Radiation-protection teams on decommissioning sites keep asking us for a small wheeled rover they can drive remotely while it logs gamma counts against satellite position. Today somebody walks the yard with a probe. They'll drive it over WiFi by camera. They look after their own kit with hand tools, so the batteries have to come out without taking the instruments off. Plan on 25 a year.

It has to go through site gates and into a van: no more than 650 mm wide, 700 long and 600 high, and under 30 kg so two people can lift it. It should take another 18 kg on top, lead shielding or samples. I want at least 0.9 m/s on the flat, two hours on a charge, long 10 degree ramps and short 15 degree banks, all with the full load, and it must turn on the spot at the end of a lane. It should clear an 80 mm stone. Dry weather only, but expect gravel and puddle splashes. If someone hits a stop button or the radio drops, it must stop within 0.5 m on the level.

The instruments are fixed: a receiver 220 x 132 x 60 mm, a logging computer with its radio 232 x 152 x 56, a gamma probe 44 across and 164 long, and a 160 mm satellite antenna with a 5/8-11 thread underneath. With the camera they draw 16 W at 12 V. The probe's centre must sit within 200 mm of the ground, looking down, and the antenna needs open sky. Also give them somewhere to tie a marker flag at least 400 mm up, removable by hand. We're a small sheet-metal and machining shop: no moulds or dies for this, and our brake can't fold a deep, narrow channel.

---

## What the ground asks of each wheel

I plan for 25 kg of rover and 18 kg of load: 43 kg, 422 N, or 105 N a wheel on average. The wheels are 254 mm across, and I take rolling drag as 3 % of the weight.

- 10° ramp: (73 + 13) N x 0.127 m / 4 = 2.7 N m a wheel, continuous.
- 15° bank: (109 + 12) N x 0.127 / 4 = 3.8 N m, for seconds.
- Turning on the spot at grip 0.7: the tyres scrub sideways, so each wheel needs 0.7 x 105 x 356/490 x 0.127 = 6.8 N m. Empty, it is 4 N m.

The turn sets the peak torque and the ramp sets the rating.

## Layout

| Choice | Alternative | Why it loses |
|---|---|---|
| Four driven wheels, steered by side speeds | Steered front wheels | At 30° lock and 356 mm wheelbase the radius is 356/tan 30° = 617 mm: no turn on the spot |
| | Two driven wheels and castors | With half the weight on driven wheels and grip 0.5 on gravel, the push is 0.24 of the weight; a 15° bank needs 0.26 |
| Chain from motor to axle | Wheel on the 8 mm shaft of a motor inside the frame | With the load over one wheel, a threefold bump and side scrub give about 45 N m, or 45,000/50 = 900 MPa in the shaft |
| Probe on the frame's top plate | Under the belly | A 44 mm probe leaves 56 mm of clearance |
| | On the deck | Its centre would be about 287 mm up |
| Batteries on the frame | Inside it | They are 65 mm thick at the least; the frame is 50.8 deep |

The result has two levels: a shallow frame with motors and boards inside, batteries and probe on top of it, and an instrument deck on posts.

## Motor, chain and axle

Each wheel has a 42 mm planetary gearmotor, 122 rpm and 2.4 N m rated. The driver's current limit holds its peak at 5.2 N m. Sprockets of 10 and 15 teeth, at 95 % efficiency, give 3.4 N m rated and 7.4 peak at the wheel. Speed is 122/1.5 = 81 rpm, or 1.08 m/s.

The chain runs in a 35 mm bay between two rails. The motor slides 7 mm in slots to tension it, so there is no idler. At peak the chain pulls 5.2/0.01027 = 506 N along those slots. Four M4 screws at 2 kN each and friction 0.15 hold 1,200 N.

The axle runs in two flanged bearings, one in each rail, 36 mm apart. The largest free patch of deck is at the front left, and a load there puts 61 + 0.61 x 177 = 169 N on that wheel. A threefold bump (507 N at 61 mm) and side scrub (118 N at 127 mm) then bend its axle with 46 N m at the outer bearing: 231 MPa in the 12.66 mm journal. The 4 mm pin hole is weaker: 25.6 N m on about 92 mm³ gives 278 MPa, against 355 MPa yield for S355. That leaves out drive torque, chain pull, the hole's notch and fatigue, so the axle isn't proven: they have to be worked out before release, and the axle made thicker if it falls short.

## Keeping the deck off the battery terminals

Two 12 V 9 Ah lead batteries stand under the deck. The posts are 106.5 mm long, which leaves 3 mm between the terminal covers and the deck's rubber liner. On four corner posts, a 3.04 mm deck under 226 N sags about 0.025 x 226 x 363²/180,000 = 4 mm in the middle and some 3 mm over the terminals. That is all the room there is, so a fifth post stands near the middle.

To change a battery, unplug it, take out four screws, slide it 25 mm inboard with tray and bracket, and draw it out to the rear. The deck stays on.

## Probe, sky and flag

The probe lies in foam rings under a hood, its centre 181 mm above the ground. The crystal looks through a 38 mm hole in the top plate and the 1.52 mm belly plate. The front right motor covers about 9 mm of the hole's rear edge. What that does to the count isn't known yet: I check the response with a source before release, and if the shade costs counts, the probe and its hole must move clear of the motor.

A 119 mm mast lifts the antenna's seat 14 mm above the tips of the WiFi whips. A 50 N hand push at the antenna's rim puts 50 x 0.173 = 8.7 N m on its foot, so a 50 mm washer lies on each side of the deck.

The flag pole is a tube clamped on a tie rod by a wing nut. It rises above the antenna, but 273 mm away its 22 mm width hides only about 5° of the horizon.

## Pieces and processes at 25 a year

| Pieces | Material | Process and what it asks |
|---|---|---|
| Top plate, end plates, rails, gussets, ties; motor spacers, mast washers | Aluminium 5052-H32, 3.04 | Laser-cut; tabs locate plates and rails for welding; bearing seats bored in line afterwards |
| Belly plate | 5052-H32, 1.52 | Laser-cut; wide screw holes for weld scatter |
| Deck | 5052-H32, 3.04 | Laser-cut, one bend for the camera, with reliefs |
| Instrument straps, battery trays | 5052-H32, 1.52 | Laser-cut and folded |
| Battery brackets | 5052-H32 bar, 2 x 50.8 | Bent from flat bar, since the U is too deep for our brake; then drilled |
| Posts, mast, pole foot and cap | Aluminium 6061-T6 | Turned from bar |
| Pole | 6061-T6 tube | Sawn, one cross hole |
| Axles, wheel pilots | Steel S355 | Turned, welded to the hub plate, then blackened |
| Hub plates | Steel S235, 4.76 | Laser-cut |
| Probe hood | PA12 | Nylon powder printing: no mould; aluminium sleeves take the screw load |
| Liner; pads and rings | EPDM; foam | Cut from sheet |
| Two boards | FR4 | Etched, populated, varnished |

Wheels, gearmotors, chains, sprockets, bearings, collars, batteries and switches are bought.

## Power, stopping and leads

Battery plus runs through the main switch and a 20 A fuse to the driver board, which has one bridge for each motor. A second board makes 12 V for the instruments: 16/12 = 1.3 A from a 2.5 A supply. The stop button, a lost link or switching off makes a relay short each motor.

Leads pass the top plate through membrane grommets. Both boards hang inside the frame, out of the gravel, and the chain bays are closed and drained.

## Assembly and service

1. Weld the frame and bore the seats.
2. Fit posts, switches and boards, then motors, axles and chains.
3. Tension the chains, plug the key holes, and fit belly plate and wheels.
4. Fit batteries and probe. Build the deck on the bench and screw it on. Pole and antenna follow, and the link fuse goes in last of all.

Tensioning a chain later means taking the belly plate and a wheel off and reaching the motor screws through the plugged holes with a straight key.

## Check

| Target | Verdict |
|---|---|
| 650 x 700 x 600 mm | Met: 578 wide, 610 long, 513 high at the tie rod |
| Under 30 kg | Met on estimate, about 25 kg before the changes asked for below; not shown with them, so their weight has to be worked out and the rover weighed with them |
| 18 kg on top | Missed for want of room and lashing points. Fifth post keeps sag to about 1 mm by estimate; to be tested. Room is poor: the largest free patch, about 140 x 175 mm at the front left, also holds plugs, the antenna lead and the flag pole, and the deck has nothing to tie a load down. Before release it needs a clear place with lashing points; the deck's size and sag, tipping and the axles' stress have to be worked out for it |
| 0.9 m/s | Met: 1.08 on the flat |
| Two hours | 216 Wh at an estimated 70 W; lead batteries give perhaps three quarters at this rate, so 2.3 h, and less with long ramps and with the brakes it still needs; to be tested |
| Long 10° ramps | Missed on the gearbox's shaft bearing; motor torque met: 2.7 of 3.4 N m. The chain pulls 234 N on the gearbox's overhung shaft at rated torque, probably above its listing; life to be tested. Before release the gearbox must be one listed for this pull and, for seconds, for that at peak torque, or its shaft needs a second bearing beyond the sprocket |
| Short 15° banks | Missed on the same shaft bearing, which the chain pulls with 3.8/(1.5 x 0.95 x 0.01027) = 260 N; motor torque met for seconds: 3.8 N m, over rated and under peak |
| Turn on the spot | Missed on the same shaft bearing, which the chain pulls with 6.8/(1.5 x 0.95 x 0.01027) = 465 N at grip 0.7. Motor torque just enough for seconds at that grip, with 7.4 N m against 6.8; to be tested. Torque missed fully loaded at grip near 1, which needs 9.7 N m; it must then turn in an arc. To turn on the spot there, motors and driver must before release be made to peak at 1.2 x 9.7/(1.5 x 0.95) = 8.2 N m, a fifth over for rolling drag and the guessed grip; shaft, chain, fuses and main switch have to be worked out for that |
| 80 mm stone | Met: 98 mm under the belly screws |
| Stop in 0.5 m | Not shown. At 1.08 m/s each 0.1 s before the relays drop costs 0.11 m, and shorted motors brake less as they slow. The radio's time-out and the fully loaded braking distance have to be worked out before release, then tested |
| Probe within 200 mm | Height met: 181 mm. View down not shown: a motor shades part of the window; response to be checked with a source before release |
| Open sky | Pole stands above the antenna; reception to be tested |
| Flag at 400 mm, removable by hand | Met: tube top near 484 mm, wing nut |
| Battery change | Met: deck and instruments stay on |
| Driving over WiFi by camera | Camera and radio are in the model; range and picture delay to be tested |
| Dry weather, gravel, splashes | Frame closed but for the probe's hole under its hood and the drains, two of them 10 mm holes right under the varnished boards; splash to be tested, and the drains shielded if water reaches the boards. Not for rain |

There is no holding brake. With the motors shorted the rover still creeps on a slope, so it must be chocked there. Its driver is too far away for that: before release it needs spring-applied brakes that hold 1.5 x 109 x 0.127 = 21 N m at the wheels together without power. Their room has to be worked out, and to keep the two hours they may draw no more than 216 x 0.75/2 - 70 = 11 W together while held off.

None of the changes asked for before release is in the model yet: it still has the crowded deck without lashing points, the present gearmotors and driver with no second bearing beyond the sprocket, and no brakes.

design.py (build123d, millimetres) builds the pieces and their assembly, and ends with product, the parts list, where each made piece names the folder of its shop programs. Its other words: bodies: what moves as one, the first standing still; joins: how the copies of a body hold; joints: a tree, each at 0 in the pose drawn; holds_by: the pair that keeps a setting, or hand, or load; flexible: thin and springy; couples: gears, screws, belts and cables; rolls: how it runs on the floor; cables: drawn only; order: each copy with the way it comes from, and how far; show: about six seconds of the product at work; along: threaded on before the wire is fixed; in_place: wound, tied or threaded where it sits; carries: the load of its use; yearly: how many are made in a year; spec: the ratings, loads, sizes and flows of such a product; drives: what moves each axis; tools: tool points with their payload. Part 1 of 3:

FILE: design.py
"""A four-wheel skid-steer rover that maps gamma count rates against satellite position.
x runs across the rover, its front points to -y, and its left side is +x."""
import math

from build123d import *


# Stance
TYRE_D, TYRE_W = 254, 88
WHEELBASE, TRACK = 356, 490
AXLE_Z = TYRE_D / 2
CORNERS = {"front left": (1, -1), "rear left": (1, 1), "rear right": (-1, 1), "front right": (-1, -1)}

# Stock and clearance holes
PLATE, THIN = 3.04, 1.52  # aluminium 5052 sheet: frame and deck, straps and trays
BAR_T, BAR_W = 2, 50.8  # flat bar for the battery brackets
FOAM, FOAM_FITTED, THIN_FOAM, THIN_FOAM_FITTED = 6, 4, 3, 2
M3_CLEAR, M4_CLEAR, M6_CLEAR, M8_CLEAR = 3.4, 4.5, 6.6, 8.5
FOOT_HOLE = 5  # M4 through a bent foot
CLINCH_HOLE, STANDOFF_HOLE, GROMMET_HOLE = 5.4, 4.2, 20  # self-clinching M4 nut and M3 standoff
M6_DRILL, TAP_RUN_OUT = 5, 4
HAND_R = 3  # corners that a hand meets

# Frame
FRAME_W, FRAME_L, RAIL_H = 372, 416, 50.8
RAIL_L = FRAME_L - 2 * PLATE
OUTER_X = FRAME_W / 2  # outer face of an outer rail
CHAIN_GAP = 35
INNER_X = OUTER_X - PLATE - CHAIN_GAP  # outer face of an inner rail
BELLY_Z = AXLE_Z - RAIL_H / 2
CEILING_Z = AXLE_Z + RAIL_H / 2
TOP_Z = CEILING_Z + PLATE
TAB, TAB_PLAY = 20, 0.4  # the plates interlock for welding
RAIL_TABS, END_TABS = (-110, 0, 110), (-120, 0, 120)
GUSSET, GUSSET_NUT, GUSSET_CLIP, TIE_L = 50, 16, 5, 30
BELLY_INSET = 1
BELLY_SCREWS = [(sx * (INNER_X - PLATE - GUSSET_NUT), sy * (RAIL_L / 2 - GUSSET_NUT)) for sx, sy in CORNERS.values()] + [(sx * (INNER_X + CHAIN_GAP / 2), 0) for sx in (1, -1)]
GROMMETS = [(115, 20), (-115, 20), (-115, -8), (-26, 126)]  # battery leads, charge leads, link and stop leads, 12 V leads

# Gearmotor: 42 mm planetary face, four M4 on a circle of 35
MOTOR_D, GEARBOX_L, CAN_L, ENCODER_D, ENCODER_L = 42, 46, 67, 38, 14
MOTOR_PCD, MOTOR_THREAD, MOTOR_BOSS, MOTOR_BOSS_H = 35, 8, 25, 2
SHAFT_D, SHAFT_FLAT, SHAFT_L, FLAT_L = 8, 7, 20, 16
MOTOR_TAG, MOTOR_OUTLET = 10, 22  # the tags lie this far each side of the encoder's socket, and end this far from the axis
MOTOR_RPM, MOTOR_RATED, MOTOR_PEAK, CHAIN_EFFICIENCY = 122, 2.4, 5.2, 0.95  # N m; the driver's current limit sets the peak
SPACER, SPACER_R = 46, 4
MOTOR_X = INNER_X - 2 * PLATE  # the gearbox's face
TENSION, SHAFT_SLOT = 7, 9  # travel of the motor, and width of the slot for its shaft
KEY_HOLE, KEY_HOLE_Z = 13, 15.5  # a hexagon key's way to each motor screw
BLANK_HEAD, BLANK_HEAD_H, BLANK_DEEP, BLANK_BARB, BLANK_WALL = 16.5, 1.5, 9.5, 0.35, 1.1  # hole plugs shut these ways against gravel

# Chain drive: ANSI 25 roller chain
PITCH, ROLLER, LINK_H, LINK_IN, LINK_PLATE, LINK_PIN, CHAIN_W = 6.35, 3.3, 5.8, 3.18, 0.76, 2.3, 7.9
SMALL_TEETH, LARGE_TEETH, LINKS = 10, 15, 38
CENTRES = 80.8  # motor to axle, with the chain taut
TOOTH_W, SPROCKET_L, SMALL_HUB, LARGE_HUB, HUB_SCREW = 2.8, 12.7, 14, 22, 7
HUB_NECK, HUB_NECK_W = 12.4, 2.8  # the small hub is recessed for the chain's plates
CHAIN_X = MOTOR_X + SHAFT_L - TOOTH_W / 2
MOTOR_Y = WHEELBASE / 2 - CENTRES
ROLL_PIN_D, ROLL_PIN_L = 4, 24
RATIO = LARGE_TEETH / SMALL_TEETH

# Axle: flanged bearings FR8-2RS and 1/2 inch set collars
BORE, BEARING_D, BEARING_W, FLANGE_D, FLANGE_W, INNER_RING_D, OUTER_RING_IN = 12.7, 28.575, 7.94, 31.12, 1.57, 17.5, 24.5
SEAT_D, SEAT_LEAD = 28.59, 0.3  # H7 on the bearing's outer ring
COLLAR_D, COLLAR_W = 25.4, 11
AXLE_BAR, AXLE_D, JOURNAL_L, STUB_D, STUB_L, CHAMFER = 14.287, 12.66, 71, 11, 14, 0.5
AXLE_X = 130  # its inner end
HUB_T, WHEEL_PCD, LOBE_R, HUB_WAIST, STUB_PLAY = 4.76, 66, 11, 21, 0.3
PILOT_D, PILOT_L, PILOT_LEAD = 26.8, 6, 1  # it centres the rim
WELD_NUT, WELD_NUT_H, WELD_NUT_SPIGOT, WELD_NUT_HOLE = 14, 6.5, 10.4, 10.6  # DIN 929 M8

# Wheel: 4.10/3.50-4 on a split steel rim
RIM_D, RIM_W, BEAD_D, RIM_T, RIM_HOLE, RIM_R = 124, 60, 101.6, 1.5, 27, 4
TYRE_WALL, TREAD_T, GROOVE_W, GROOVE_DEEP, GROOVES, BLOCKS = 4.5, 7, 2, 2, (6, 18), 36
VALVE_D, VALVE_L, VALVE_Z, VALVE_LEAN = 8, 28, 12, 20
HUB_X = TRACK / 2 - RIM_T - HUB_T  # inner face of the hub plate
AXLE_L = HUB_X - AXLE_X
PIN_Z = CHAIN_X + HUB_SCREW - AXLE_X

# Posts and deck
POST_D, POST_L, POST_THREAD = 15.875, 106.5, 16
MIDDLE_POST = (-20, -14)  # it keeps the loaded deck off the batteries
POSTS = [(sx * 175, sy * 188) for sx, sy in CORNERS.values()] + [MIDDLE_POST]
DECK_W, DECK_L, DECK_R = 380, 406, 15
DECK_UNDER = TOP_Z + POST_L
DECK_Z = DECK_UNDER + PLATE
DECK_GROMMETS = [(-55, -8), (168, 10)]  # data leads; supply wires
LINER_Y, LINER_W, LINER_L, LINER_T, LINER_HOLE = 125, 324, 150, 1, 10  # insulates the deck over the batteries
DECK_BEND_R, RELIEF_W, RELIEF_L = 4, 3.5, 6
CAMERA_X, CAMERA_Z, CAMERA_TAB_W, CAMERA_TAB_Z, LENS_D, CAMERA_SCREW = -134, 238, 58, 218, 24, 21
CAMERA_W, CAMERA_DEEP, CAMERA_H, CAMERA_ABOVE = 54, 36, 62, 17
CAMERA_Y = -DECK_L / 2 - DECK_BEND_R  # back of the deck's tab

# Corner pole: a tube on a tie rod, clamped by a wing nut
POLE_D, POLE_WALL, POLE_L = 22.225, 1.6, 214
POLE_SPIGOT, POLE_RIM, FOOT_L, CAP_L, POLE_SCREW_Z = 18.7, 5, 24, 15, 16
ROD_L, ROD_IN = 265, 14
POLE_TOP = DECK_Z + 2 * POLE_RIM + POLE_L
TIE_Z, TIE_TAIL, POLE_TURN = 297, 48, 42

# Antenna and its mast: survey stud 5/8-11 UNC, TNC socket 7/16-28 UNEF
MAST_AT, MAST_D, MAST_L, MAST_THREAD = (0, 22), 19.05, 119, 16
MAST_WASHER = 50  # one on each side of the deck spreads a push on the antenna
STUD_D, STUD_PITCH, STUD_L, STUD_RELIEF, STUD_RELIEF_D, STUD_CHAMFER = 15.875, 2.309, 22, 5, 12.6, 1.5
ANTENNA_D, ANTENNA_BASE_D, ANTENNA_HUB, ANTENNA_HUB_H, ANTENNA_RIM_Z, ANTENNA_LIP, ANTENNA_H = 160, 106, 34, 20, 54, 7, 84
TNC_D, TNC_PITCH, TNC_AT = 11.11, 0.907, 44
SOCKET_D, SOCKET_L, PLUG_D, PLUG_L, BOOT_L = 12, 8, 15, 36, 96  # M12 x 1 circular connectors
ANTENNA_Z = DECK_Z + PLATE + MAST_L

# Satellite receiver and its straps
RECEIVER_AT, RECEIVER_L, RECEIVER_W, RECEIVER_H, RECEIVER_LIFT = (-62, -92), 172, 124, 52, 4
SHOULDER_W, SHOULDER_H = 20, 11
BUMPER_L, BUMPER_W, BUMPER_H, BUMPER_R, PANEL_DEEP, PANEL_RIM = 24, 132, 60, 19, 7, 12
RECEIVER_SOCKETS = (-24, 2, 28)  # antenna, data, supply
STRAP_W, STRAP_FOOT, STRAP_SCREW, STRAP_R, STRAP_PLAY = 25, 24, 14, 2, 0.75
STRAP_X = RECEIVER_L / 2 - STRAP_W / 2 - STRAP_PLAY
RECEIVER_LEG = RECEIVER_W / 2 + STRAP_PLAY + THIN / 2
RECEIVER_STRAP_H = RECEIVER_LIFT + RECEIVER_H + FOAM_FITTED + THIN / 2

# Survey computer with its WiFi radio, and its strap
COMPUTER_AT, COMPUTER_L, COMPUTER_W, COMPUTER_H = (0, 128), 120, 148, 56
END_CAP_L, END_CAP_H, END_CAP_R, HUMP_END, HUMP_SLOPE = 56, 43, 22, 30, 22
COMPUTER_SOCKETS, COMPUTER_SOCKET_Z = (-84, -44, -22, 24, 78), 20  # camera, probe, driver, supply, receiver
COMPUTER_FEET, FOOT_D, FOOT_H, FOOT_PLAY = (88, 112), 12, 3, 0.6  # its four feet stand in holes of the deck
WHIP_X, WHIP_Y, WHIP_Z, WHIP_H, WHIP_D = 92, 26, 26, 82, 10
WIDE_STRAP, STRAP_SCREWS = 50, 14
COMPUTER_LEG = COMPUTER_L / 2 + END_CAP_L + STRAP_PLAY + THIN / 2
COMPUTER_STEP = COMPUTER_L / 2 + STRAP_PLAY + THIN / 2

# Batteries: sealed lead, 12 V 9 Ah
BATTERY_L, BATTERY_W, BATTERY_H, BATTERY_LID = 151, 65, 94, 12
BATTERY_X, BATTERY_Y, BRACKET_Y = 127.5, 129, 24
TAG_X, TAG_Y, TAG_H, TAB_W, TAB_T = 22, 12, 5, 6.3, 0.8  # 6.3 mm push-on tabs
RECEPTACLE_L, RECEPTACLE_W, RECEPTACLE_H, RECEPTACLE_ON, COVER_L = 22, 9.4, 4.6, 8, 8
TRAY_LIP, TRAY_W, BRACKET_FOOT, BRACKET_SCREW = 14, 60, 22, 13
BRACKET_LEG = BATTERY_W / 2 + STRAP_PLAY + BAR_T / 2
TRAY_END = BATTERY_L / 2 + STRAP_PLAY + THIN / 2
BATTERY_Z = TOP_Z + THIN
TAG_END, TAG_Z = BATTERY_Y - BATTERY_L / 2, BATTERY_Z + BATTERY_H + TAG_H - TAB_T / 2

# Gamma probe under its hood
HOOD_AT, HOOD_L, HOOD_W, HOOD_H, HOOD_R, HOOD_WALL = (-22, -128), 170.5, 88, 57, 10, 2.5
EAR, EAR_T, EAR_Y = 16, 5, 24
SLEEVE_BORE, SLEEVE_D, SLEEVE_PLAY = 4.3, 8, 0.6  # a sleeve in each ear takes the screw's load to the plate round the clinch nut's hole
HOOD_WASHER_D, HOOD_WASHER_T = 12, 1  # ISO 7093 M4: it seats on the sleeve and holds the ear down
PROBE_D, PROBE_L, CRYSTAL_D, CRYSTAL_L, TUBE_L, PROBE_WALL = 44, 164, 38, 38, 84, 1
RING_D, RING_FITTED, RING_W, RINGS = 54, 51, 10, (-32, 62)
WINDOW_AT = (HOOD_AT[0] - PROBE_L / 2 + PROBE_WALL + CRYSTAL_L / 2, HOOD_AT[1])  # under the crystal, which sees the ground through the thin belly plate
PROBE_Z = TOP_Z + RING_FITTED / 2

# Main switch, fuses, stop button and charge socket
SWITCH_AT, SWITCH_D, SWITCH_HOLE = (INNER_X + CHAIN_GAP / 2, 30), 12, 12.3
SWITCH_PIVOT, SWITCH_THROW = 7.8, 20
FUSE_AT, FUSE_D, FUSE_HOLE, FUSE_L = (INNER_X + CHAIN_GAP / 2, -32), 15, 15.3, 26
LINK_FUSE_AT, LINK_FUSE_L, LINK_FUSE_W, LINK_FUSE_H = (48, 62), 30, 32, 12  # in the lead between the batteries
STOP_AT = (-162, 10)  # on the deck, behind the receiver
STOP_D, STOP_HOLE, STOP_THREAD, STOP_COLLAR, STOP_COLLAR_H, STOP_NUT, STOP_NUT_H = 22, 22.3, 13, 29.5, 11, 29, 6  # IEC 60947-5-1, 22 mm
KNOB_D, KNOB_H, STOP_RISE, STOP_STEM, STOP_STROKE = 40, 19, 39, 18, 5
STOP_DEEP, STOP_BLOCK_L, STOP_BLOCK_W, STOP_ENTRY, STOP_ENTRY_L = 47, 38, 10, 39, 6
CHARGE_AT, CHARGE_D, CHARGE_HOLE, CHARGE_POLE, CHARGE_DEEP = (-FUSE_AT[0], FUSE_AT[1]), 16, 16.2, 3.8, 12
CHARGE_H, CHARGE_CAP_D, CHARGE_CAP_H, CHARGE_CAP_ON = 11.5, 19, 8, 6
FUSES = [FUSE_AT, (-SWITCH_AT[0], SWITCH_AT[1])]  # main fuse, charge fuse

# Boards: both hang in the frame under the top plate, parts downward
BOARD_T, BOARD_R, BOARD_HOLE, BOARD_EDGE, STANDOFF_L = 1.6, 3, 3.2, 5, 10
BOARD_Z = TOP_Z - STANDOFF_L
DRIVER_L, DRIVER_W = 184, 100
CONVERTER_AT, CONVERTER_L, CONVERTER_W = (-10, 172), 84, 56
POLE_PITCH = 5.08  # screw terminals
MOTOR_TERMINAL, ENCODER_SOCKET = (52, 43.5), (14, 43)  # on the driver board, in each quarter
SUPPLY_TERMINAL, AUX_TERMINAL, LINK_SOCKET, STOP_SOCKET = (85.5, 0), (0, 43.5), (-86, -24), (-86, -4)
DRIVER_LAMP, DRAIN, MIDDLE_STANDOFF = (16, -20), 10, 30
CONVERTER_IN, CONVERTER_OUTS, CONVERTER_LAMP = (-22, -21.5), [(8, -21.5), (24, -21.5)], (34.5, 5.4)
DRIVER_HOLES = [(sx * (DRIVER_L / 2 - BOARD_EDGE), sy * (DRIVER_W / 2 - BOARD_EDGE)) for sx, sy in CORNERS.values()] + [(0, sy * MIDDLE_STANDOFF) for sy in (1, -1)]
CONVERTER_HOLES = [(sx * (CONVERTER_L / 2 - BOARD_EDGE), sy * (CONVERTER_W / 2 - BOARD_EDGE)) for sx, sy in CORNERS.values()]

# Wiring
HEAVY, WIRE, CORE, DATA, COAX = 3, 2, 1.5, 4, 6  # diameters: 2.5 mm2, 0.75 mm2, 0.34 mm2, screened cable, RG-58 in a yellow sheath
GROMMET_BORE, MEMBRANE, PAIR_HOLE, LINK_HOLE, CORE_HOLE = 15, 1, 3, 4, -2  # a membrane is pierced so far along x from its middle
ROW_OF_FOUR = (-4.5, -1.5, 1.5, 4.5)
INLINE_AT, INLINE_L, INLINE_POLE = (130, 10), 40, 4
COIL_AT, COIL_R = (140, -92), 30
FERRITE_D, FERRITE_L = 6, 8
MOUNT, MOUNT_T, MOUNT_BORE = 19, 1.5, 6.4  # self-adhesive cable tie mounts
MOUNT_H = MOUNT_T + MOUNT_BORE / 2

# Screw patterns
BRACKET_HOLES = [(sx * (BRACKET_LEG + BRACKET_SCREW), sy * STRAP_SCREWS) for sx, sy in CORNERS.values()]
BRACKET_SCREWS = [(s * BATTERY_X + x, BATTERY_Y + BRACKET_Y + y) for s in (1, -1) for x, y in BRACKET_HOLES]
HOOD_HOLES = [(sx * (HOOD_L + EAR) / 2, sy * EAR_Y) for sx, sy in CORNERS.values()]
HOOD_SCREWS = [(HOOD_AT[0] + x, HOOD_AT[1] + y) for x, y in HOOD_HOLES]
RECEIVER_STRAP_HOLES = [(s * (RECEIVER_LEG + STRAP_SCREW), 0) for s in (1, -1)]
COMPUTER_STRAP_HOLES = [(sx * (COMPUTER_LEG + STRAP_SCREW), sy * STRAP_SCREWS) for sx, sy in CORNERS.values()]
DECK_SCREWS = [(RECEIVER_AT[0] + s * STRAP_X, RECEIVER_AT[1] + u) for s in (1, -1) for u, _ in RECEIVER_STRAP_HOLES] + [(COMPUTER_AT[0] + x, COMPUTER_AT[1] + y) for x, y in COMPUTER_STRAP_HOLES]
BOARD_SCREWS = DRIVER_HOLES + [(CONVERTER_AT[0] + x, CONVERTER_AT[1] + y) for x, y in CONVERTER_HOLES]


def both_sides(half):
    """A line from its middle outward, with its mirror image ahead of it."""
    return [(-x, z) for x, z in half[::-1]] + half


# Middle lines of the bent strips
RECEIVER_STRAP = both_sides([(RECEIVER_LEG - SHOULDER_W, RECEIVER_STRAP_H), (RECEIVER_LEG, RECEIVER_STRAP_H - SHOULDER_H), (RECEIVER_LEG, THIN / 2), (RECEIVER_LEG + STRAP_FOOT, THIN / 2)])
COMPUTER_STRAP = both_sides([(COMPUTER_STEP, COMPUTER_H + FOAM_FITTED + THIN / 2), (COMPUTER_STEP, END_CAP_H + STRAP_PLAY + THIN / 2), (COMPUTER_LEG, END_CAP_H + STRAP_PLAY + THIN / 2), (COMPUTER_LEG, THIN / 2), (COMPUTER_LEG + STRAP_FOOT, THIN / 2)])
BATTERY_BRACKET = both_sides([(BRACKET_LEG, BATTERY_H + THIN_FOAM_FITTED + BAR_T / 2), (BRACKET_LEG, BAR_T / 2), (BRACKET_LEG + BRACKET_FOOT, BAR_T / 2)])
BATTERY_TRAY = both_sides([(TRAY_END, THIN / 2), (TRAY_END, TRAY_LIP)])
RECEIVER_PAD, COMPUTER_PAD, BATTERY_PAD = (76, STRAP_W - 2), (104, WIDE_STRAP - 2), (56, WIDE_STRAP - 2)

ON_BASE = (Align.CENTER, Align.CENTER, Align.MIN)
FROM_TOP = (Align.CENTER, Align.CENTER, Align.MAX)


# ---------------------------------------------------------------- frame

def rail_blank():
    """Outline of a rail with its tabs and bearing seats."""
    with BuildSketch() as blank:
        Rectangle(RAIL_L, RAIL_H)
        Rectangle(FRAME_L, TAB)
        with Locations(*[(x, RAIL_H / 2) for x in RAIL_TABS]):
            Rectangle(TAB, 2 * PLATE)
        with GridLocations(WHEELBASE, 0, 2, 1):
            Circle(SEAT_D / 2, mode=Mode.SUBTRACT)
    return blank.sketch


def seat_edges(rail):
    """The bearing seats' edges, on the inboard and on the outboard face."""
    return rail.edges().filter_by(GeomType.CIRCLE).filter_by(lambda e: math.isclose(e.radius, SEAT_D / 2)).group_by(Axis.Z)


def make_outer_rail():
    with BuildPart() as rail:
        extrude(rail_blank(), amount=PLATE)
        chamfer(seat_edges(rail)[-1], SEAT_LEAD)
        with GridLocations(2 * MOTOR_Y, 0, 2, 1):
            with GridLocations(MOTOR_PCD, 0, 2, 1):
                Hole(KEY_HOLE / 2)
            with GridLocations(0, 2 * KEY_HOLE_Z, 1, 2):
                Hole(KEY_HOLE / 2)
    return rail.part


def make_inner_rail():
    with BuildPart() as rail:
        extrude(rail_blank(), amount=PLATE)
        chamfer(seat_edges(rail)[0], SEAT_LEAD)
        with BuildSketch():
            with GridLocations(2 * MOTOR_Y, 0, 2, 1):
                SlotCenterToCenter(TENSION, SHAFT_SLOT)
                with PolarLocations(MOTOR_PCD / 2, 4, rotate=False):
                    SlotCenterToCenter(TENSION, M4_CLEAR)  # the motor slides to tension its chain
            Circle(GROMMET_HOLE / 2)
        extrude(amount=PLATE, mode=Mode.SUBTRACT)
    return rail.part


def make_hole_plug():
    shank = KEY_HOLE / 2 - 0.05
    with BuildPart() as blank:
        with BuildSketch(Plane.XZ):
            Polygon((0, 0), (shank - BLANK_WALL, 0), (shank - BLANK_WALL, -BLANK_DEEP), (shank - 0.5, -BLANK_DEEP), (KEY_HOLE / 2 + BLANK_BARB, -PLATE - 0.6), (shank, -PLATE), (shank, 0),
                    (BLANK_HEAD / 2, 0), (BLANK_HEAD / 2, BLANK_HEAD_H), (0, BLANK_HEAD_H), align=None)
        revolve(axis=Axis.Z)
        with Locations((0, 0, -0.8)), PolarLocations(shank, 4):
            Box(shank, 1.6, BLANK_DEEP, align=FROM_TOP, mode=Mode.SUBTRACT)  # slots between its fingers
    return blank.part


def make_end_plate():
    with BuildPart() as plate:
        with BuildSketch():
            Rectangle(FRAME_W, RAIL_H)
            with Locations(*[(x, RAIL_H / 2) for x in END_TABS]):
                Rectangle(TAB, 2 * PLATE)
            with GridLocations(2 * OUTER_X - PLATE, 0, 2, 1):
                Rectangle(PLATE + TAB_PLAY, TAB + TAB_PLAY, mode=Mode.SUBTRACT)
            with GridLocations(2 * INNER_X - PLATE, 0, 2, 1):
                Rectangle(PLATE + TAB_PLAY, TAB + TAB_PLAY, mode=Mode.SUBTRACT)
        extrude(amount=PLATE)
    return plate.part


def make_top_plate():
    with BuildPart() as plate:
        with BuildSketch():
            Rectangle(FRAME_W, FRAME_L)
            with Locations(*[(s * (x - PLATE / 2), y) for s in (1, -1) for x in (OUTER_X, INNER_X) for y in RAIL_TABS]):
                Rectangle(PLATE + TAB_PLAY, TAB + TAB_PLAY, mode=Mode.SUBTRACT)
            with Locations(*[(x, s * (FRAME_L - PLATE) / 2) for s in (1, -1) for x in END_TABS]):
                Rectangle(TAB + TAB_PLAY, PLATE + TAB_PLAY, mode=Mode.SUBTRACT)
        extrude(amount=PLATE)
        for places, d in ((POSTS, M6_CLEAR), (BRACKET_SCREWS + HOOD_SCREWS, CLINCH_HOLE), (BOARD_SCREWS, STANDOFF_HOLE), (GROMMETS, GROMMET_HOLE),
                          ([SWITCH_AT], SWITCH_HOLE), (FUSES, FUSE_HOLE), ([CHARGE_AT], CHARGE_HOLE), ([WINDOW_AT], CRYSTAL_D)):
            with Locations(*places):
                Hole(d / 2)
    return plate.part


def make_gusset():
    with BuildPart() as gusset:
        with BuildSketch():
            Polygon((GUSSET_CLIP, 0), (GUSSET, 0), (GUSSET, GUSSET_CLIP), (GUSSET_CLIP, GUSSET), (0, GUSSET), (0, GUSSET_CLIP), align=None)
        extrude(amount=PLATE)
        with Locations((GUSSET_NUT, GUSSET_NUT)):
            Hole(CLINCH_HOLE / 2)
    return gusset.part


def make_rail_tie():
    with BuildPart() as tie:
        Box(CHAIN_GAP, TIE_L, PLATE, align=ON_BASE)
        Hole(CLINCH_HOLE / 2)
    return tie.part


def make_belly_plate():  # guards the chains and the boards from gravel
    with BuildPart() as plate:
        with BuildSketch():
            RectangleRounded(FRAME_W - 2 * BELLY_INSET, FRAME_L - 2 * BELLY_INSET, HAND_R)
        extrude(amount=THIN)
        with Locations(*BELLY_SCREWS):
            Hole(CLINCH_HOLE / 2)  # wide, for the weldment's scatter
        with GridLocations(2 * INNER_X + CHAIN_GAP, WHEELBASE, 2, 2):
            Hole(CLINCH_HOLE / 2)  # drains of the chain bays
        with Locations(DRIVER_LAMP, (CONVERTER_AT[0] - CONVERTER_LAMP[0], CONVERTER_AT[1] + CONVERTER_LAMP[1])):
            Hole(DRAIN / 2)  # they drain the frame, and show the boards' lamps
    return plate.part


# ---------------------------------------------------------------- drive

def make_motor_spacer():
    with BuildPart() as spacer:
        with BuildSketch():
            RectangleRounded(SPACER, SPACER, SPACER_R)
        extrude(amount=PLATE)
        Hole(MOTOR_BOSS / 2 + 0.15)
        with PolarLocations(MOTOR_PCD / 2, 4):
            Hole(M4_CLEAR / 2)
    return spacer.part


def make_gearbox():
    with BuildPart() as box:
        Cylinder(MOTOR_D / 2, GEARBOX_L, align=FROM_TOP)
        chamfer(box.edges().filter_by(GeomType.CIRCLE), 0.4)
        Cylinder(MOTOR_BOSS / 2, MOTOR_BOSS_H, align=ON_BASE)
        with PolarLocations(MOTOR_PCD / 2, 4):
            Hole(2, MOTOR_THREAD)
        Hole(SHAFT_D / 2 + 0.05, MOTOR_THREAD + 0.5)
    return box.part


def make_motor():
    with BuildPart() as motor:
        with Locations((0, 0, -GEARBOX_L)):
            Cylinder(MOTOR_D / 2 - 0.1, CAN_L, align=FROM_TOP)
        fillet(motor.edges().group_by(Axis.Z)[0], 1.2)
    return motor.part


def make_encoder():
    with BuildPart() as cap:
        Cylinder(ENCODER_D / 2, ENCODER_L, align=ON_BASE)
        fillet(cap.edges().group_by(Axis.Z)[0], 1.5)
        with Locations((-MOTOR_OUTLET / 2, 0, ENCODER_L / 2)):
            Box(MOTOR_OUTLET, 9, 6)  # keyed four-way socket
            with GridLocations(0, 2 * MOTOR_TAG, 1, 2):
                Box(MOTOR_OUTLET, 0.6, 3)  # the motor's tags, its plus toward +Y
    return cap.part


def make_motor_shaft():
    with BuildPart() as shaft:
        with Locations((0, 0, SHAFT_L)):
            Cylinder(SHAFT_D / 2, SHAFT_L + MOTOR_THREAD, align=FROM_TOP)
        chamfer(shaft.edges().group_by(Axis.Z)[-1], 0.4)
        with Locations((SHAFT_FLAT, 0, SHAFT_L)):
            Box(SHAFT_D, SHAFT_D, FLAT_L, align=FROM_TOP, mode=Mode.SUBTRACT)
    return shaft.part


def pitch_radius(teeth):
    return PITCH / 2 / math.sin(math.pi / teeth)


def sprocket_blank(teeth, hub, bore):
    """Teeth centred on z = 0 with a gap toward +x, and the hub toward +z."""
    tip, seat, wrap = PITCH / 2 * (0.6 + 1 / math.tan(math.pi / teeth)), 0.52 * ROLLER, math.radians(55)
    corner = Vector(pitch_radius(teeth) - seat * math.cos(wrap), seat * math.sin(wrap))
    flank = corner + Vector(math.sin(wrap), math.cos(wrap)) * 0.55 * PITCH
    with BuildSketch() as gap:
        with BuildLine():
            ThreePointArc(corner, (pitch_radius(teeth) - seat, 0), (corner.X, -corner.Y))
            Polyline(corner, flank, (flank.X, -flank.Y), (corner.X, -corner.Y))
        make_face()
    with BuildPart() as sprocket:
        Cylinder(tip, TOOTH_W)
        with BuildSketch():
            with PolarLocations(0, teeth):
                add(gap.sketch)
        extrude(amount=TOOTH_W, both=True, mode=Mode.SUBTRACT)
        Cylinder(hub / 2, SPROCKET_L - TOOTH_W / 2, align=ON_BASE)
        Hole(bore / 2)
    return sprocket.part


def make_motor_sprocket():
    with BuildPart() as sprocket:
        add(sprocket_blank(SMALL_TEETH, SMALL_HUB, SHAFT_D))
        with BuildSketch(Plane.XY.offset(-TOOTH_W / 2)):
            Circle(SHAFT_D / 2)
            split(bisect_by=Plane.YZ.offset(SHAFT_FLAT - SHAFT_D / 2))
        extrude(amount=SPROCKET_L)  # the D bore's flat carries the torque
        with Locations((0, 0, TOOTH_W / 2)):
            add(sleeve(HUB_NECK, 2 * SMALL_HUB, HUB_NECK_W), mode=Mode.SUBTRACT)
        with Locations(Location((0, 0, HUB_SCREW), (0, 90, 0)), Location((0, 0, HUB_SCREW), (-90, 0, 0))):
            Cylinder(1.5, SMALL_HUB, align=ON_BASE, mode=Mode.SUBTRACT)  # two M3 set screws
    return sprocket.part


def make_axle_sprocket():
    with BuildPart() as sprocket:
        add(sprocket_blank(LARGE_TEETH, LARGE_HUB, BORE))
        with Locations((0, 0, HUB_SCREW)):
            Cylinder(ROLL_PIN_D / 2, 2 * LARGE_HUB, rotation=(90, 0, 0), mode=Mode.SUBTRACT)
            Cylinder(2.5, LARGE_HUB, rotation=(0, -90, 0), align=ON_BASE, mode=Mode.SUBTRACT)  # M5 set screw
    return sprocket.part


def chain_pins():
    """The pins of the loop, from the back of the motor's sprocket at the origin, round the axle's at x = CENTRES."""
    small, large = pitch_radius(SMALL_TEETH), pitch_radius(LARGE_TEETH)
    lean = math.degrees(math.asin((large - small) / CENTRES))
    on_small, on_large = SMALL_TEETH * (90 - lean) / 360, LARGE_TEETH * (90 + lean) / 360  # in pitches
    leave, meet = Vector(small, 0).rotate(Axis.Z, 90 + lean), Vector(CENTRES, 0) + Vector(large, 0).rotate(Axis.Z, 90 + lean)
    upper = []
    for k in range(LINKS // 2 + 1):
        if k <= on_small:
            upper.append(Vector(-small, 0).rotate(Axis.Z, -360 * k / SMALL_TEETH))
        elif k >= LINKS / 2 - on_large:
            upper.append(Vector(CENTRES, 0) + Vector(large, 0).rotate(Axis.Z, 360 * (LINKS / 2 - k) / LARGE_TEETH))
        else:
            upper.append(leave + (meet - leave) * (k - on_small) / (LINKS / 2 - on_small - on_large))
    return upper + [Vector(p.X, -p.Y) for p in upper[-2:0:-1]]


def make_chain():
    pins = chain_pins()
    links = [Location((p + q) / 2, (0, 0, math.degrees(math.atan2(q.Y - p.Y, q.X - p.X)))) for p, q in zip(pins, pins[1:] + pins[:1])]
    with BuildPart() as chain:
        with Locations(*pins):
            Cylinder(LINK_PIN / 2, CHAIN_W)
            Cylinder(ROLLER / 2, LINK_IN)
        for plates, z in ((links[::2], LINK_IN / 2), (links[1::2], LINK_IN / 2 + LINK_PLATE + 0.1)):
            with BuildSketch(Plane.XY.offset(z), Plane.XY.offset(-z - LINK_PLATE)):
                with Locations(*plates):
                    SlotCenterToCenter(PITCH, LINK_H)
            extrude(amount=LINK_PLATE)
    return chain.part


def make_roll_pin():
    with BuildPart() as pin:
        Cylinder(ROLL_PIN_D / 2, ROLL_PIN_L)
        chamfer(pin.edges().filter_by(GeomType.CIRCLE), 0.4)
        Hole(ROLL_PIN_D / 2 - 0.8)
        Box(0.5, ROLL_PIN_D, ROLL_PIN_L, align=(Align.CENTER, Align.MAX, Align.CENTER), mode=Mode.SUBTRACT)
    return pin.part


def make_bearing_outer_ring():
    with BuildPart() as ring:
        with Locations((0, 0, FLANGE_W)):
            Cylinder(BEARING_D / 2, BEARING_W, align=FROM_TOP)
            Cylinder(FLANGE_D / 2, FLANGE_W, align=FROM_TOP)
        chamfer(ring.edges().group_by(Axis.Z)[0], 0.4)
        with Locations((0, 0, FLANGE_W), (0, 0, FLANGE_W - BEARING_W)):
            Cylinder(OUTER_RING_IN / 2, 0.8, mode=Mode.SUBTRACT)  # the seals lie below the faces
        Hole(INNER_RING_D / 2 + 0.02)
    return ring.part


def make_bearing_inner_ring():
    with BuildPart() as ring:
        with Locations((0, 0, FLANGE_W)):
            Cylinder(INNER_RING_D / 2, BEARING_W, align=FROM_TOP)
        Hole(BORE / 2)
    return ring.part


def make_collar():
    with BuildPart() as collar:
        Cylinder(COLLAR_D / 2, COLLAR_W)
        chamfer(collar.edges().filter_by(GeomType.CIRCLE), 1.2)
        Hole(BORE / 2)
        Cylinder(3, COLLAR_D, rotation=(0, 90, 0), align=ON_BASE, mode=Mode.SUBTRACT)  # M6 set screw
    return collar.part


def make_axle():
    with BuildPart() as axle:
        Cylinder(AXLE_D / 2, JOURNAL_L, align=ON_BASE)
        with Locations((0, 0, JOURNAL_L)):
            Cylinder(AXLE_BAR / 2, AXLE_L - JOURNAL_L, align=ON_BASE)
        Cylinder(STUB_D / 2, AXLE_L + STUB_L, align=ON_BASE)  # the hub plate stops on the shoulder
        chamfer(axle.edges().group_by(Axis.Z)[0] + axle.edges().group_by(Axis.Z)[-1], CHAMFER)
        with Locations((0, 0, PIN_Z)):
            Cylinder(ROLL_PIN_D / 2, 2 * AXLE_D, rotation=(90, 0, 0), mode=Mode.SUBTRACT)
    return axle.part


def make_hub_plate():
    with BuildPart() as plate:
        with BuildSketch() as star:
            with PolarLocations(0, 2, 45, 180):
                SlotCenterToCenter(WHEEL_PCD, 2 * LOBE_R)
            fillet(star.vertices().filter_by(lambda v: math.hypot(v.X, v.Y) < 2 * LOBE_R), HUB_WAIST)
        extrude(amount=HUB_T)
        Hole((STUB_D + STUB_PLAY) / 2)
        with PolarLocations(WHEEL_PCD / 2, 4, 45):
            Hole(WELD_NUT_HOLE / 2)
    return plate.part


def make_wheel_pilot():
    with BuildPart() as pilot:
        Cylinder(PILOT_D / 2, PILOT_L, align=ON_BASE)
        chamfer(pilot.edges().group_by(Axis.Z)[-1], PILOT_LEAD)
        Hole((STUB_D + STUB_PLAY) / 2)
    return pilot.part


def make_weld_nut():
    with BuildPart() as weld_nut:
        add(nut(8, WELD_NUT, WELD_NUT_H))
        Cylinder(WELD_NUT_SPIGOT / 2, 0.8, align=FROM_TOP)
        Hole(4)
    return weld_nut.part


# ---------------------------------------------------------------- wheel

VALVE = Location((BEAD_D / 2, 0, VALVE_Z), (0, VALVE_LEAN - 90, 0))


def make_inner_rim():
    barrel, lip = (BEAD_D - RIM_T) / 2, (RIM_W - RIM_T) / 2
    with BuildPart() as rim:
        with BuildSketch(Plane.XZ):
            with BuildLine():
                FilletPolyline((RIM_HOLE / 2, RIM_T / 2), (barrel, RIM_T / 2), (barrel, lip), (RIM_D / 2, lip), radius=RIM_R)
            trace(line_width=RIM_T)
        revolve(axis=Axis.Z)
        with PolarLocations(WHEEL_PCD / 2, 4, 45):
            Hole(M8_CLEAR / 2)
        with GridLocations(0, WHEEL_PCD, 1, 2):
            Hole(M6_CLEAR / 2)  # two screws keep the halves together when the wheel is off
    return rim.part


def make_outer_rim():
    with BuildPart() as rim:
        add(make_inner_rim())
        with Locations(VALVE):
            Cylinder(VALVE_D / 2 + 0.5, 2 * VALVE_D, mode=Mode.SUBTRACT)
    return rim.part


def casing(wall, tread):
    """Section of the tyre, or of the room so far inside its side wall and its tread."""
    crown, side, heel = TYRE_D / 2 - tread, TYRE_W / 2 - wall, RIM_W / 2 - RIM_T - wall
    with BuildSketch() as section:
        with BuildLine():
            tread_arc = RadiusArc((crown, 0), (crown - 5, side - 19), -(side + 21))
            shoulder = TangentArc(tread_arc @ 1, (TYRE_D / 2 - 33, side), tangent=tread_arc % 1)
            wall_arc = TangentArc(shoulder @ 1, (RIM_D / 2, heel), tangent=shoulder % 1)
            Polyline(wall_arc @ 1, (BEAD_D / 2 + RIM_R, heel), (BEAD_D / 2, heel - RIM_R), (BEAD_D / 2, 0))
            mirror(about=Plane.XZ)
        make_face()
    return section.sketch


def make_tyre():
    with BuildPart() as tyre:
        with BuildSketch(Plane.XZ):
            add(casing(0, 0))
            add(casing(TYRE_WALL, TREAD_T), mode=Mode.SUBTRACT)
            with Locations(*[(TYRE_D / 2 - z * z / (TYRE_W + 42), s * z) for z in GROOVES for s in (1, -1)]):
                Rectangle(2 * GROOVE_DEEP, GROOVE_W, mode=Mode.SUBTRACT)
        revolve(axis=Axis.Z)
        for s in (1, -1):
            with PolarLocations(TYRE_D / 2 - 7, BLOCKS, s * 90 / BLOCKS):
                with Locations(Location((0, 0, s * (TYRE_W / 2 - 14)), (0, -s * 37, 0))):
                    Box(2 * GROOVE_DEEP + 1, 3, 18, mode=Mode.SUBTRACT)  # notches between the shoulder's blocks
    return tyre.part


def make_inner_tube():  # blown up, it lies against the tyre all round
    with BuildPart() as tube:
        with BuildSketch(Plane.XZ):
            add(casing(TYRE_WALL + 0.2, TREAD_T + 0.2))
            with Locations(((TYRE_D - TREAD_T + BEAD_D) / 4, 0)):
                Ellipse((TYRE_D - BEAD_D) / 4 - TREAD_T, TYRE_W / 2 - 2 * TYRE_WALL, mode=Mode.SUBTRACT)
        revolve(axis=Axis.Z)
        with Locations(VALVE):
            with Locations((0, 0, -2)):
                Cylinder(VALVE_D / 2, VALVE_L + 2, align=ON_BASE)
    return tube.part


# ---------------------------------------------------------------- deck, posts, pole and mast

def tapped_m6(depth):
    """A blind M6 hole from z = 0 downward, with its tap drill."""
    with BuildPart() as hole:
        Cylinder(3, depth, align=FROM_TOP)
        Cylinder(M6_DRILL / 2, depth + TAP_RUN_OUT, align=FROM_TOP)
    return hole.part


def make_post():
    with BuildPart() as post:
        Cylinder(POST_D / 2, POST_L, align=ON_BASE)
        chamfer(post.edges().filter_by(GeomType.CIRCLE), CHAMFER)
        with Locations(Plane.XY.offset(POST_L), Rotation(180, 0, 0)):
            add(tapped_m6(POST_THREAD), mode=Mode.SUBTRACT)
    return post.part


def deck_blank():
    """The deck's flat part, with the reliefs beside the camera's tab."""
    with BuildSketch() as blank:
        RectangleRounded(DECK_W, DECK_L, DECK_R)
        with Locations(*[(CAMERA_X + s * (CAMERA_TAB_W + RELIEF_W) / 2, -DECK_L / 2) for s in (1, -1)]):
            SlotOverall(2 * RELIEF_L, RELIEF_W, rotation=90, mode=Mode.SUBTRACT)
        for places, d in ((POSTS + [MAST_AT], M6_CLEAR), (DECK_SCREWS, CLINCH_HOLE), (DECK_GROMMETS, GROMMET_HOLE), ([STOP_AT], STOP_HOLE)):
            with Locations(*places):
                Circle(d / 2, mode=Mode.SUBTRACT)
        with Locations(COMPUTER_AT), GridLocations(*COMPUTER_FEET, 2, 2):
            Circle((FOOT_D + FOOT_PLAY) / 2, mode=Mode.SUBTRACT)
    return blank.sketch


def make_deck():
    with BuildPart() as deck:
        extrude(deck_blank(), amount=PLATE)
        with BuildSketch(Plane.YZ.offset(CAMERA_X)):
            with BuildLine():
                FilletPolyline((RELIEF_L - DECK_L / 2, PLATE / 2), (CAMERA_Y - PLATE / 2, PLATE / 2), (CAMERA_Y - PLATE / 2, CAMERA_TAB_Z - DECK_UNDER), radius=DECK_BEND_R + PLATE / 2)
            trace(line_width=PLATE)
        extrude(amount=CAMERA_TAB_W / 2, both=True)
        fillet(deck.edges().filter_by(Axis.Y).group_by(Axis.Z)[0], HAND_R)
        with Locations(Location((CAMERA_X, CAMERA_Y, CAMERA_Z - DECK_UNDER), (90, 0, 0))):
            Hole(LENS_D / 2, 2 * PLATE)
            with GridLocations(2 * CAMERA_SCREW, 0, 2, 1):
                Hole(M3_CLEAR / 2, 2 * PLATE)
    return deck.part


def make_deck_liner():
    with BuildPart() as liner:
        with BuildSketch():
            RectangleRounded(LINER_W, LINER_L, HAND_R)
        extrude(amount=LINER_T)
        with Locations((COMPUTER_AT[0], COMPUTER_AT[1] - LINER_Y)), Locations(*COMPUTER_STRAP_HOLES):
            Hole(LINER_HOLE / 2)
    return liner.part


def pole_bush(length):
    with BuildPart() as bush:
        Cylinder(POLE_D / 2, POLE_RIM, align=ON_BASE)
        Cylinder(POLE_SPIGOT / 2, length, align=ON_BASE)
        chamfer(bush.edges().group_by(Axis.Z)[0] + bush.edges().group_by(Axis.Z)[-1], CHAMFER)
        Hole(M6_CLEAR / 2)  # it slides over the tie rod
    return bush.part


def make_pole_foot():
    with BuildPart() as foot:
        add(pole_bush(FOOT_L))
        with Locations((0, 0, POLE_SCREW_Z)):
            Cylinder(2, POLE_D, rotation=(0, 90, 0), align=ON_BASE, mode=Mode.SUBTRACT)  # M4
    return foot.part


def make_pole_cap():
    return pole_bush(CAP_L)


def make_pole():
    with BuildPart() as pole:
        Cylinder(POLE_D / 2, POLE_L, align=ON_BASE)
        Hole(POLE_D / 2 - POLE_WALL)
        with Locations((0, 0, POLE_SCREW_Z - POLE_RIM)):
            Cylinder(M4_CLEAR / 2, POLE_D, rotation=(0, 90, 0), align=ON_BASE, mode=Mode.SUBTRACT)
    return pole.part


def make_antenna_mast():
    with BuildPart() as mast:
        Cylinder(MAST_D / 2, MAST_L, align=ON_BASE)
        chamfer(mast.edges().group_by(Axis.Z)[0], CHAMFER)
        Cylinder(STUD_RELIEF_D / 2, MAST_L + STUD_RELIEF, align=ON_BASE)
        with Locations((0, 0, MAST_L + STUD_RELIEF)):
            Cylinder(STUD_D / 2, STUD_L - STUD_RELIEF, align=ON_BASE)  # 5/8-11 UNC
        chamfer(mast.edges().group_by(Axis.Z)[-1], STUD_CHAMFER)
        with Locations(Rotation(180, 0, 0)):
            add(tapped_m6(MAST_THREAD), mode=Mode.SUBTRACT)
    return mast.part


def make_mast_washer():
    with BuildPart() as washer:
        Cylinder(MAST_WASHER / 2, PLATE, align=ON_BASE)
        Hole(M6_CLEAR / 2)
    return washer.part


# ---------------------------------------------------------------- straps, brackets and pads

def bent_strip(line, thickness, width, holes, corner=HAND_R):
    """A strip bent along its middle line in XZ, with round corners and screw holes in its feet."""
    with BuildPart() as strip:
        with BuildSketch(Plane.XZ):
            with BuildLine():
                FilletPolyline(*line, radius=STRAP_R + thickness / 2)
            trace(line_width=thickness)
        extrude(amount=width / 2, both=True)
        if corner:
            fillet(strip.edges().filter_by(lambda e: min(math.hypot(e.center().X - x, e.center().Z - z) for x, z in (line[0], line[-1])) < 0.01), corner)
        if holes:
            with Locations(*holes):
                Hole(FOOT_HOLE / 2, 2 * thickness)
    return strip.part


def make_receiver_strap():
    return bent_strip(RECEIVER_STRAP, THIN, STRAP_W, RECEIVER_STRAP_HOLES)


def make_computer_strap():
    return bent_strip(COMPUTER_STRAP, THIN, WIDE_STRAP, COMPUTER_STRAP_HOLES)


def make_battery_bracket():
    return bent_strip(BATTERY_BRACKET, BAR_T, BAR_W, BRACKET_HOLES, corner=0)


def tray_wings():
    """The part of the tray that lies under the bracket's feet."""
    with BuildSketch() as wings:
        with Locations((BRACKET_Y, 0)):
            RectangleRounded(BAR_W, 2 * (BRACKET_LEG + BRACKET_FOOT), HAND_R)
            with Locations(*[(y, x) for x, y in BRACKET_HOLES]):
                Circle(FOOT_HOLE / 2, mode=Mode.SUBTRACT)
    return wings.sketch


def make_battery_tray():  # its lips stop the battery fore and aft
    with BuildPart() as tray:
        add(bent_strip(BATTERY_TRAY, THIN, TRAY_W, []))
        extrude(tray_wings(), amount=THIN)
    return tray.part


def pad(length, width, thickness=FOAM):
    with BuildPart() as foam:
        with BuildSketch():
            RectangleRounded(length, width, HAND_R)
        extrude(amount=thickness)
    return foam.part


def make_receiver_pad():
    return pad(*RECEIVER_PAD)


def make_computer_pad():
    return pad(*COMPUTER_PAD)


def make_battery_pad():
    return pad(*BATTERY_PAD, THIN_FOAM)


# ---------------------------------------------------------------- gamma probe

def make_probe_hood():
    with BuildPart() as hood:
        Box(HOOD_L, HOOD_W, HOOD_H, align=ON_BASE)
        fillet(hood.edges().filter_by(Axis.X).group_by(Axis.Z)[-1], HOOD_R)
        fillet(hood.edges().filter_by(lambda e: e.center().Z > 1 and abs(e.center().X) > HOOD_L / 2 - 1), HAND_R + 1)
        offset(amount=-HOOD_WALL, openings=hood.faces().sort_by(Axis.Z)[0])
        with BuildSketch(*[Plane.YZ.offset(x) for x in RINGS]):  # two saddles
            Rectangle(HOOD_W - HOOD_WALL, HOOD_H - HOOD_R, align=(Align.CENTER, Align.MIN))
            Rectangle(HOOD_W - 2 * HOOD_R, HOOD_H - HOOD_WALL / 2, align=(Align.CENTER, Align.MIN))
            SlotCenterToCenter(RING_FITTED, RING_FITTED, rotation=90, mode=Mode.SUBTRACT)
        extrude(amount=RING_W / 4, both=True)
        with BuildSketch(Plane.YZ.offset(HOOD_L / 2)):
            SlotCenterToCenter(RING_FITTED, PLUG_D + 2, rotation=90)  # the probe's socket
        extrude(amount=-HOOD_WALL, mode=Mode.SUBTRACT)
        with BuildSketch():
            with GridLocations(0, 2 * EAR_Y, 1, 2):
                SlotOverall(HOOD_L + 2 * EAR, EAR)
            Rectangle(HOOD_L - HOOD_WALL, HOOD_W, mode=Mode.SUBTRACT)
        extrude(amount=EAR_T)
        with Locations(*HOOD_HOLES):
            Hole((SLEEVE_D + SLEEVE_PLAY) / 2)
    return hood.part


def make_probe_ring():
    with BuildPart() as ring:
        Cylinder(RING_D / 2, RING_W, align=ON_BASE)
        Hole(PROBE_D / 2)
    return ring.part


def make_probe_can():  # light-tight
    with BuildPart() as can:
        Cylinder(PROBE_D / 2, PROBE_L, align=ON_BASE)
        chamfer(can.edges().filter_by(GeomType.CIRCLE), CHAMFER)
        with Locations((0, 0, PROBE_WALL)):
            Cylinder(PROBE_D / 2 - PROBE_WALL, PROBE_L, align=ON_BASE, mode=Mode.SUBTRACT)
    return can.part


def make_scintillator():
    with BuildPart() as crystal:
        with Locations((0, 0, PROBE_WALL)):
            Cylinder(CRYSTAL_D / 2, CRYSTAL_L, align=ON_BASE)
    return crystal.part


def make_photomultiplier():
    with BuildPart() as tube:
        with Locations((0, 0, PROBE_WALL + CRYSTAL_L)):
            Cylinder(CRYSTAL_D / 2, TUBE_L, align=ON_BASE)
        fillet(tube.edges().group_by(Axis.Z)[-1], 4)
    return tube.part


def make_tube_base():  # divider, 1 kV supply and counter
    with BuildPart() as base:
        with Locations((0, 0, PROBE_L)):
            Cylinder(PROBE_D / 2 - PROBE_WALL, PROBE_L - PROBE_WALL - CRYSTAL_L - TUBE_L, align=FROM_TOP)
            Cylinder(SOCKET_D / 2, SOCKET_L, align=ON_BASE)
    return base.part


# ---------------------------------------------------------------- instruments

def make_receiver_case():
    top = RECEIVER_LIFT + RECEIVER_H
    with BuildPart() as case:
        with BuildSketch(Plane.YZ) as section:
            Polygon(*both_sides([(RECEIVER_W / 2 - SHOULDER_W, top), (RECEIVER_W / 2, top - SHOULDER_H), (RECEIVER_W / 2, RECEIVER_LIFT)])[::-1], align=None)
            fillet(section.vertices(), 6)
        extrude(amount=RECEIVER_L / 2, both=True)
        with BuildSketch(Plane.XZ.offset(RECEIVER_W / 2), Plane.XZ.offset(-RECEIVER_W / 2)):
            with Locations((0, RECEIVER_LIFT + (RECEIVER_H - SHOULDER_H) / 2)):
                RectangleRounded(84, 22, 4)  # sunk field for the name plate
        extrude(amount=0.8, both=True, mode=Mode.SUBTRACT)
    return case.part


def make_receiver_bumper():
    with BuildPart() as bumper:
        with BuildSketch(Plane.YZ):
            with Locations((0, BUMPER_H / 2)):
                RectangleRounded(BUMPER_W, BUMPER_H, BUMPER_R)
        extrude(amount=BUMPER_L)
        fillet(bumper.edges().group_by(Axis.X)[-1], 6)
        with BuildSketch(Plane.YZ.offset(BUMPER_L)):
            with Locations((0, BUMPER_H / 2)):
                RectangleRounded(BUMPER_W - 2 * PANEL_RIM, BUMPER_H - 2 * PANEL_RIM, BUMPER_R - 6)
        extrude(amount=-PANEL_DEEP, mode=Mode.SUBTRACT)
    return bumper.part


def make_receiver_panel():
    with BuildPart() as panel:
        with BuildSketch(Plane.YZ):
            RectangleRounded(BUMPER_W - 2 * PANEL_RIM, BUMPER_H - 2 * PANEL_RIM, BUMPER_R - 6)
        extrude(amount=PANEL_DEEP)
        with BuildSketch(Plane.YZ.offset(1)):
            RectangleRounded(BUMPER_W - 2 * PANEL_RIM - 7, BUMPER_H - 2 * PANEL_RIM - 7, BUMPER_R - 9)
        extrude(amount=PANEL_DEEP, mode=Mode.SUBTRACT)
        with BuildSketch(Plane.YZ.offset(1)):
            for y, d in zip(RECEIVER_SOCKETS, (TNC_D, SOCKET_D, SOCKET_D)):
                with Locations((y, 0)):
                    Circle(d / 2)
        extrude(amount=SOCKET_L)
    return panel.part


def make_computer_case():
    with BuildPart() as case:
        with BuildSketch(Plane.YZ) as section:
            Polygon((-COMPUTER_W / 2, 0), (COMPUTER_W / 2, 0), (COMPUTER_W / 2, END_CAP_H), (HUMP_END + HUMP_SLOPE, END_CAP_H + 1), (HUMP_END, COMPUTER_H), (-COMPUTER_W / 2, COMPUTER_H), align=None)
            fillet(section.vertices().filter_by(lambda v: v.Y > 1), 12)
        extrude(amount=COMPUTER_L / 2, both=True)
        fillet(case.edges().filter_by(lambda e: e.center().Z > 1 and abs(e.center().X) > COMPUTER_L / 2 - 1), HAND_R)
        with BuildSketch(Plane.XZ.offset(COMPUTER_W / 2)):
            with Locations(*[(x, COMPUTER_SOCKET_Z) for x in COMPUTER_SOCKETS[1:-1]]):
                Circle(SOCKET_D / 2)
        extrude(amount=SOCKET_L)
        with GridLocations(*COMPUTER_FEET, 2, 2):
            Cylinder(FOOT_D / 2, FOOT_H, align=FROM_TOP)
    return case.part

def make_computer_end_caps():
    with BuildPart() as caps:
        with BuildSketch():
            RectangleRounded(COMPUTER_L + 2 * END_CAP_L, COMPUTER_W + 4, END_CAP_R)
        extrude(amount=END_CAP_H)
        fillet(caps.edges().group_by(Axis.Z)[-1], 11)
        fillet(caps.edges().group_by(Axis.Z)[0], 5)
        with BuildSketch(Plane.XZ):
            with Locations(*[(x, COMPUTER_SOCKET_Z) for x in (COMPUTER_SOCKETS[0], COMPUTER_SOCKETS[-1])]):
                Circle(SOCKET_D / 2)
        extrude(amount=COMPUTER_W / 2 + 2 + SOCKET_L)
        with BuildSketch(Plane.XZ):
            with Locations((-WHIP_X, WHIP_Z), (WHIP_X, WHIP_Z)):
                Circle(TNC_D / 2)  # RP-TNC
        extrude(amount=-(COMPUTER_W / 2 + 2 + SOCKET_L))
        Box(COMPUTER_L, 2 * COMPUTER_W, COMPUTER_H, align=ON_BASE, mode=Mode.SUBTRACT)
    return caps.part


def make_whip():
    """It screws on along +Z and stands along +Y."""
    with BuildPart() as whip:
        Cylinder(7, SOCKET_L + 4, align=ON_BASE)
        Hole(TNC_D / 2, SOCKET_L)
        with Locations((0, 0, SOCKET_L + 4)):
            Cylinder(WHIP_D / 2 - 0.5, WHIP_Y - SOCKET_L - 4, align=ON_BASE)
        with Locations(Location((0, 0, WHIP_Y), (-90, 0, 0))):
            Sphere(WHIP_D / 2 + 0.8)  # knuckle
            Cone(WHIP_D / 2, 3, WHIP_H, align=ON_BASE)
        fillet(whip.edges().sort_by(Axis.Y)[-1], 2.5)
    return whip.part


def make_antenna_base():
    with BuildPart() as base:
        with BuildSketch(Plane.XZ):
            with BuildLine():
                Polyline((ANTENNA_BASE_D / 2, ANTENNA_HUB_H), (ANTENNA_HUB / 2 + 3, ANTENNA_HUB_H), (ANTENNA_HUB / 2, 0), (0, 0), (0, ANTENNA_RIM_Z), (ANTENNA_D / 2 - 3, ANTENNA_RIM_Z))
                RadiusArc((ANTENNA_BASE_D / 2, ANTENNA_HUB_H), (ANTENNA_D / 2 - 3, ANTENNA_RIM_Z), -ANTENNA_D / 2)
            make_face()
        revolve(axis=Axis.Z)
        Hole(STUD_D / 2, STUD_L + 2)
        with Locations((TNC_AT, 0, ANTENNA_HUB_H)):
            Cylinder(TNC_D / 2, SOCKET_L, align=FROM_TOP)
    return base.part


def make_radome():
    with BuildPart() as dome:
        with BuildSketch(Plane.XZ):
            with BuildLine():
                Polyline((0, ANTENNA_H), (0, ANTENNA_RIM_Z), (ANTENNA_D / 2, ANTENNA_RIM_Z), (ANTENNA_D / 2, ANTENNA_RIM_Z + ANTENNA_LIP / 2))
                edge = TangentArc((ANTENNA_D / 2, ANTENNA_RIM_Z + ANTENNA_LIP / 2), (ANTENNA_D / 2 - 4, ANTENNA_RIM_Z + ANTENNA_LIP + 3), tangent=(0, 1))
                TangentArc((0, ANTENNA_H), edge @ 1, tangent=(1, 0))
            make_face()
        revolve(axis=Axis.Z)
    return dome.part


def make_camera():
    """It looks along +Z, with +Y up."""
    with BuildPart() as camera:
        with BuildSketch():
            with Locations((0, CAMERA_ABOVE - CAMERA_H / 2)):
                RectangleRounded(CAMERA_W, CAMERA_H, 5)
        extrude(amount=-CAMERA_DEEP)
        Cylinder(LENS_D / 2 - 0.5, 9, align=ON_BASE)
        with Locations((0, 0, 9)):
            Hole(LENS_D / 2 - 4, 2)
        with GridLocations(2 * CAMERA_SCREW, 0, 2, 1):
            Hole(1.5, 7)  # M3
        with Locations(Location((CAMERA_W / 2, CAMERA_ABOVE - CAMERA_H + 16, -CAMERA_DEEP / 2), (0, 90, 0))):
            Cylinder(SOCKET_D / 2, SOCKET_L, align=ON_BASE)
    return camera.part


def make_lens():
    with BuildPart() as lens:
        with Locations((0, 0, 7)):
            Cylinder(LENS_D / 2 - 4, 1.5, align=ON_BASE)
    return lens.part


def plug(thread, length, tail, cable):
    with BuildPart() as body:
        Cylinder(PLUG_D / 2, 14, align=ON_BASE)  # coupling nut
        chamfer(body.edges().filter_by(GeomType.CIRCLE), CHAMFER)
        with Locations((0, 0, 14)):
            Cone(PLUG_D / 2 - 0.8, tail / 2, length - 14, align=ON_BASE)
        Hole(thread / 2, SOCKET_L)
        Hole(cable / 2)
    return body.part


def make_plug():
    return plug(SOCKET_D, PLUG_L, 9, DATA + 1)


def make_coax_plug():
    return plug(TNC_D, PLUG_L, 9, COAX)


def make_antenna_boot():
    return plug(TNC_D, BOOT_L, 7.5, COAX)


def make_inline_connector():
    with BuildPart() as pair:
        Box(INLINE_L, 16, 8, align=ON_BASE)
        chamfer(pair.edges().filter_by(Axis.X), 0.8)
        with GridLocations(0, 2 * INLINE_POLE, 1, 2), Locations((0, 0, 4)):
            Cylinder(WIRE / 2, INLINE_L, rotation=(0, 90, 0), mode=Mode.SUBTRACT)
    return pair.part


def make_cable_tie():
    with BuildPart() as tie:
        with BuildSketch():
            Circle(POLE_D / 2 + 1.2)
            with Locations((0, -POLE_D / 2 - 2)):
                Rectangle(6, 5)
                Rectangle(TIE_TAIL, 1.2, align=(Align.MIN, Align.CENTER))
            Circle(POLE_D / 2, mode=Mode.SUBTRACT)
        extrude(amount=4.8)
    return tie.part


def make_tie_mount():
    """The cable runs along X."""
    with BuildPart() as mount:
        with BuildSketch():
            RectangleRounded(MOUNT, MOUNT, 1.5)
        extrude(amount=MOUNT_T)
        with BuildSketch(Plane.YZ), Locations((0, MOUNT_H)):
            Circle(MOUNT_BORE / 2 + 1)
            with Locations((MOUNT_BORE / 2 + 2, 0)):
                Rectangle(4, 4)
            Circle(MOUNT_BORE / 2, mode=Mode.SUBTRACT)  # one loop for every lead, though each tie is pulled tight
        extrude(amount=1.8, both=True)
    return mount.part
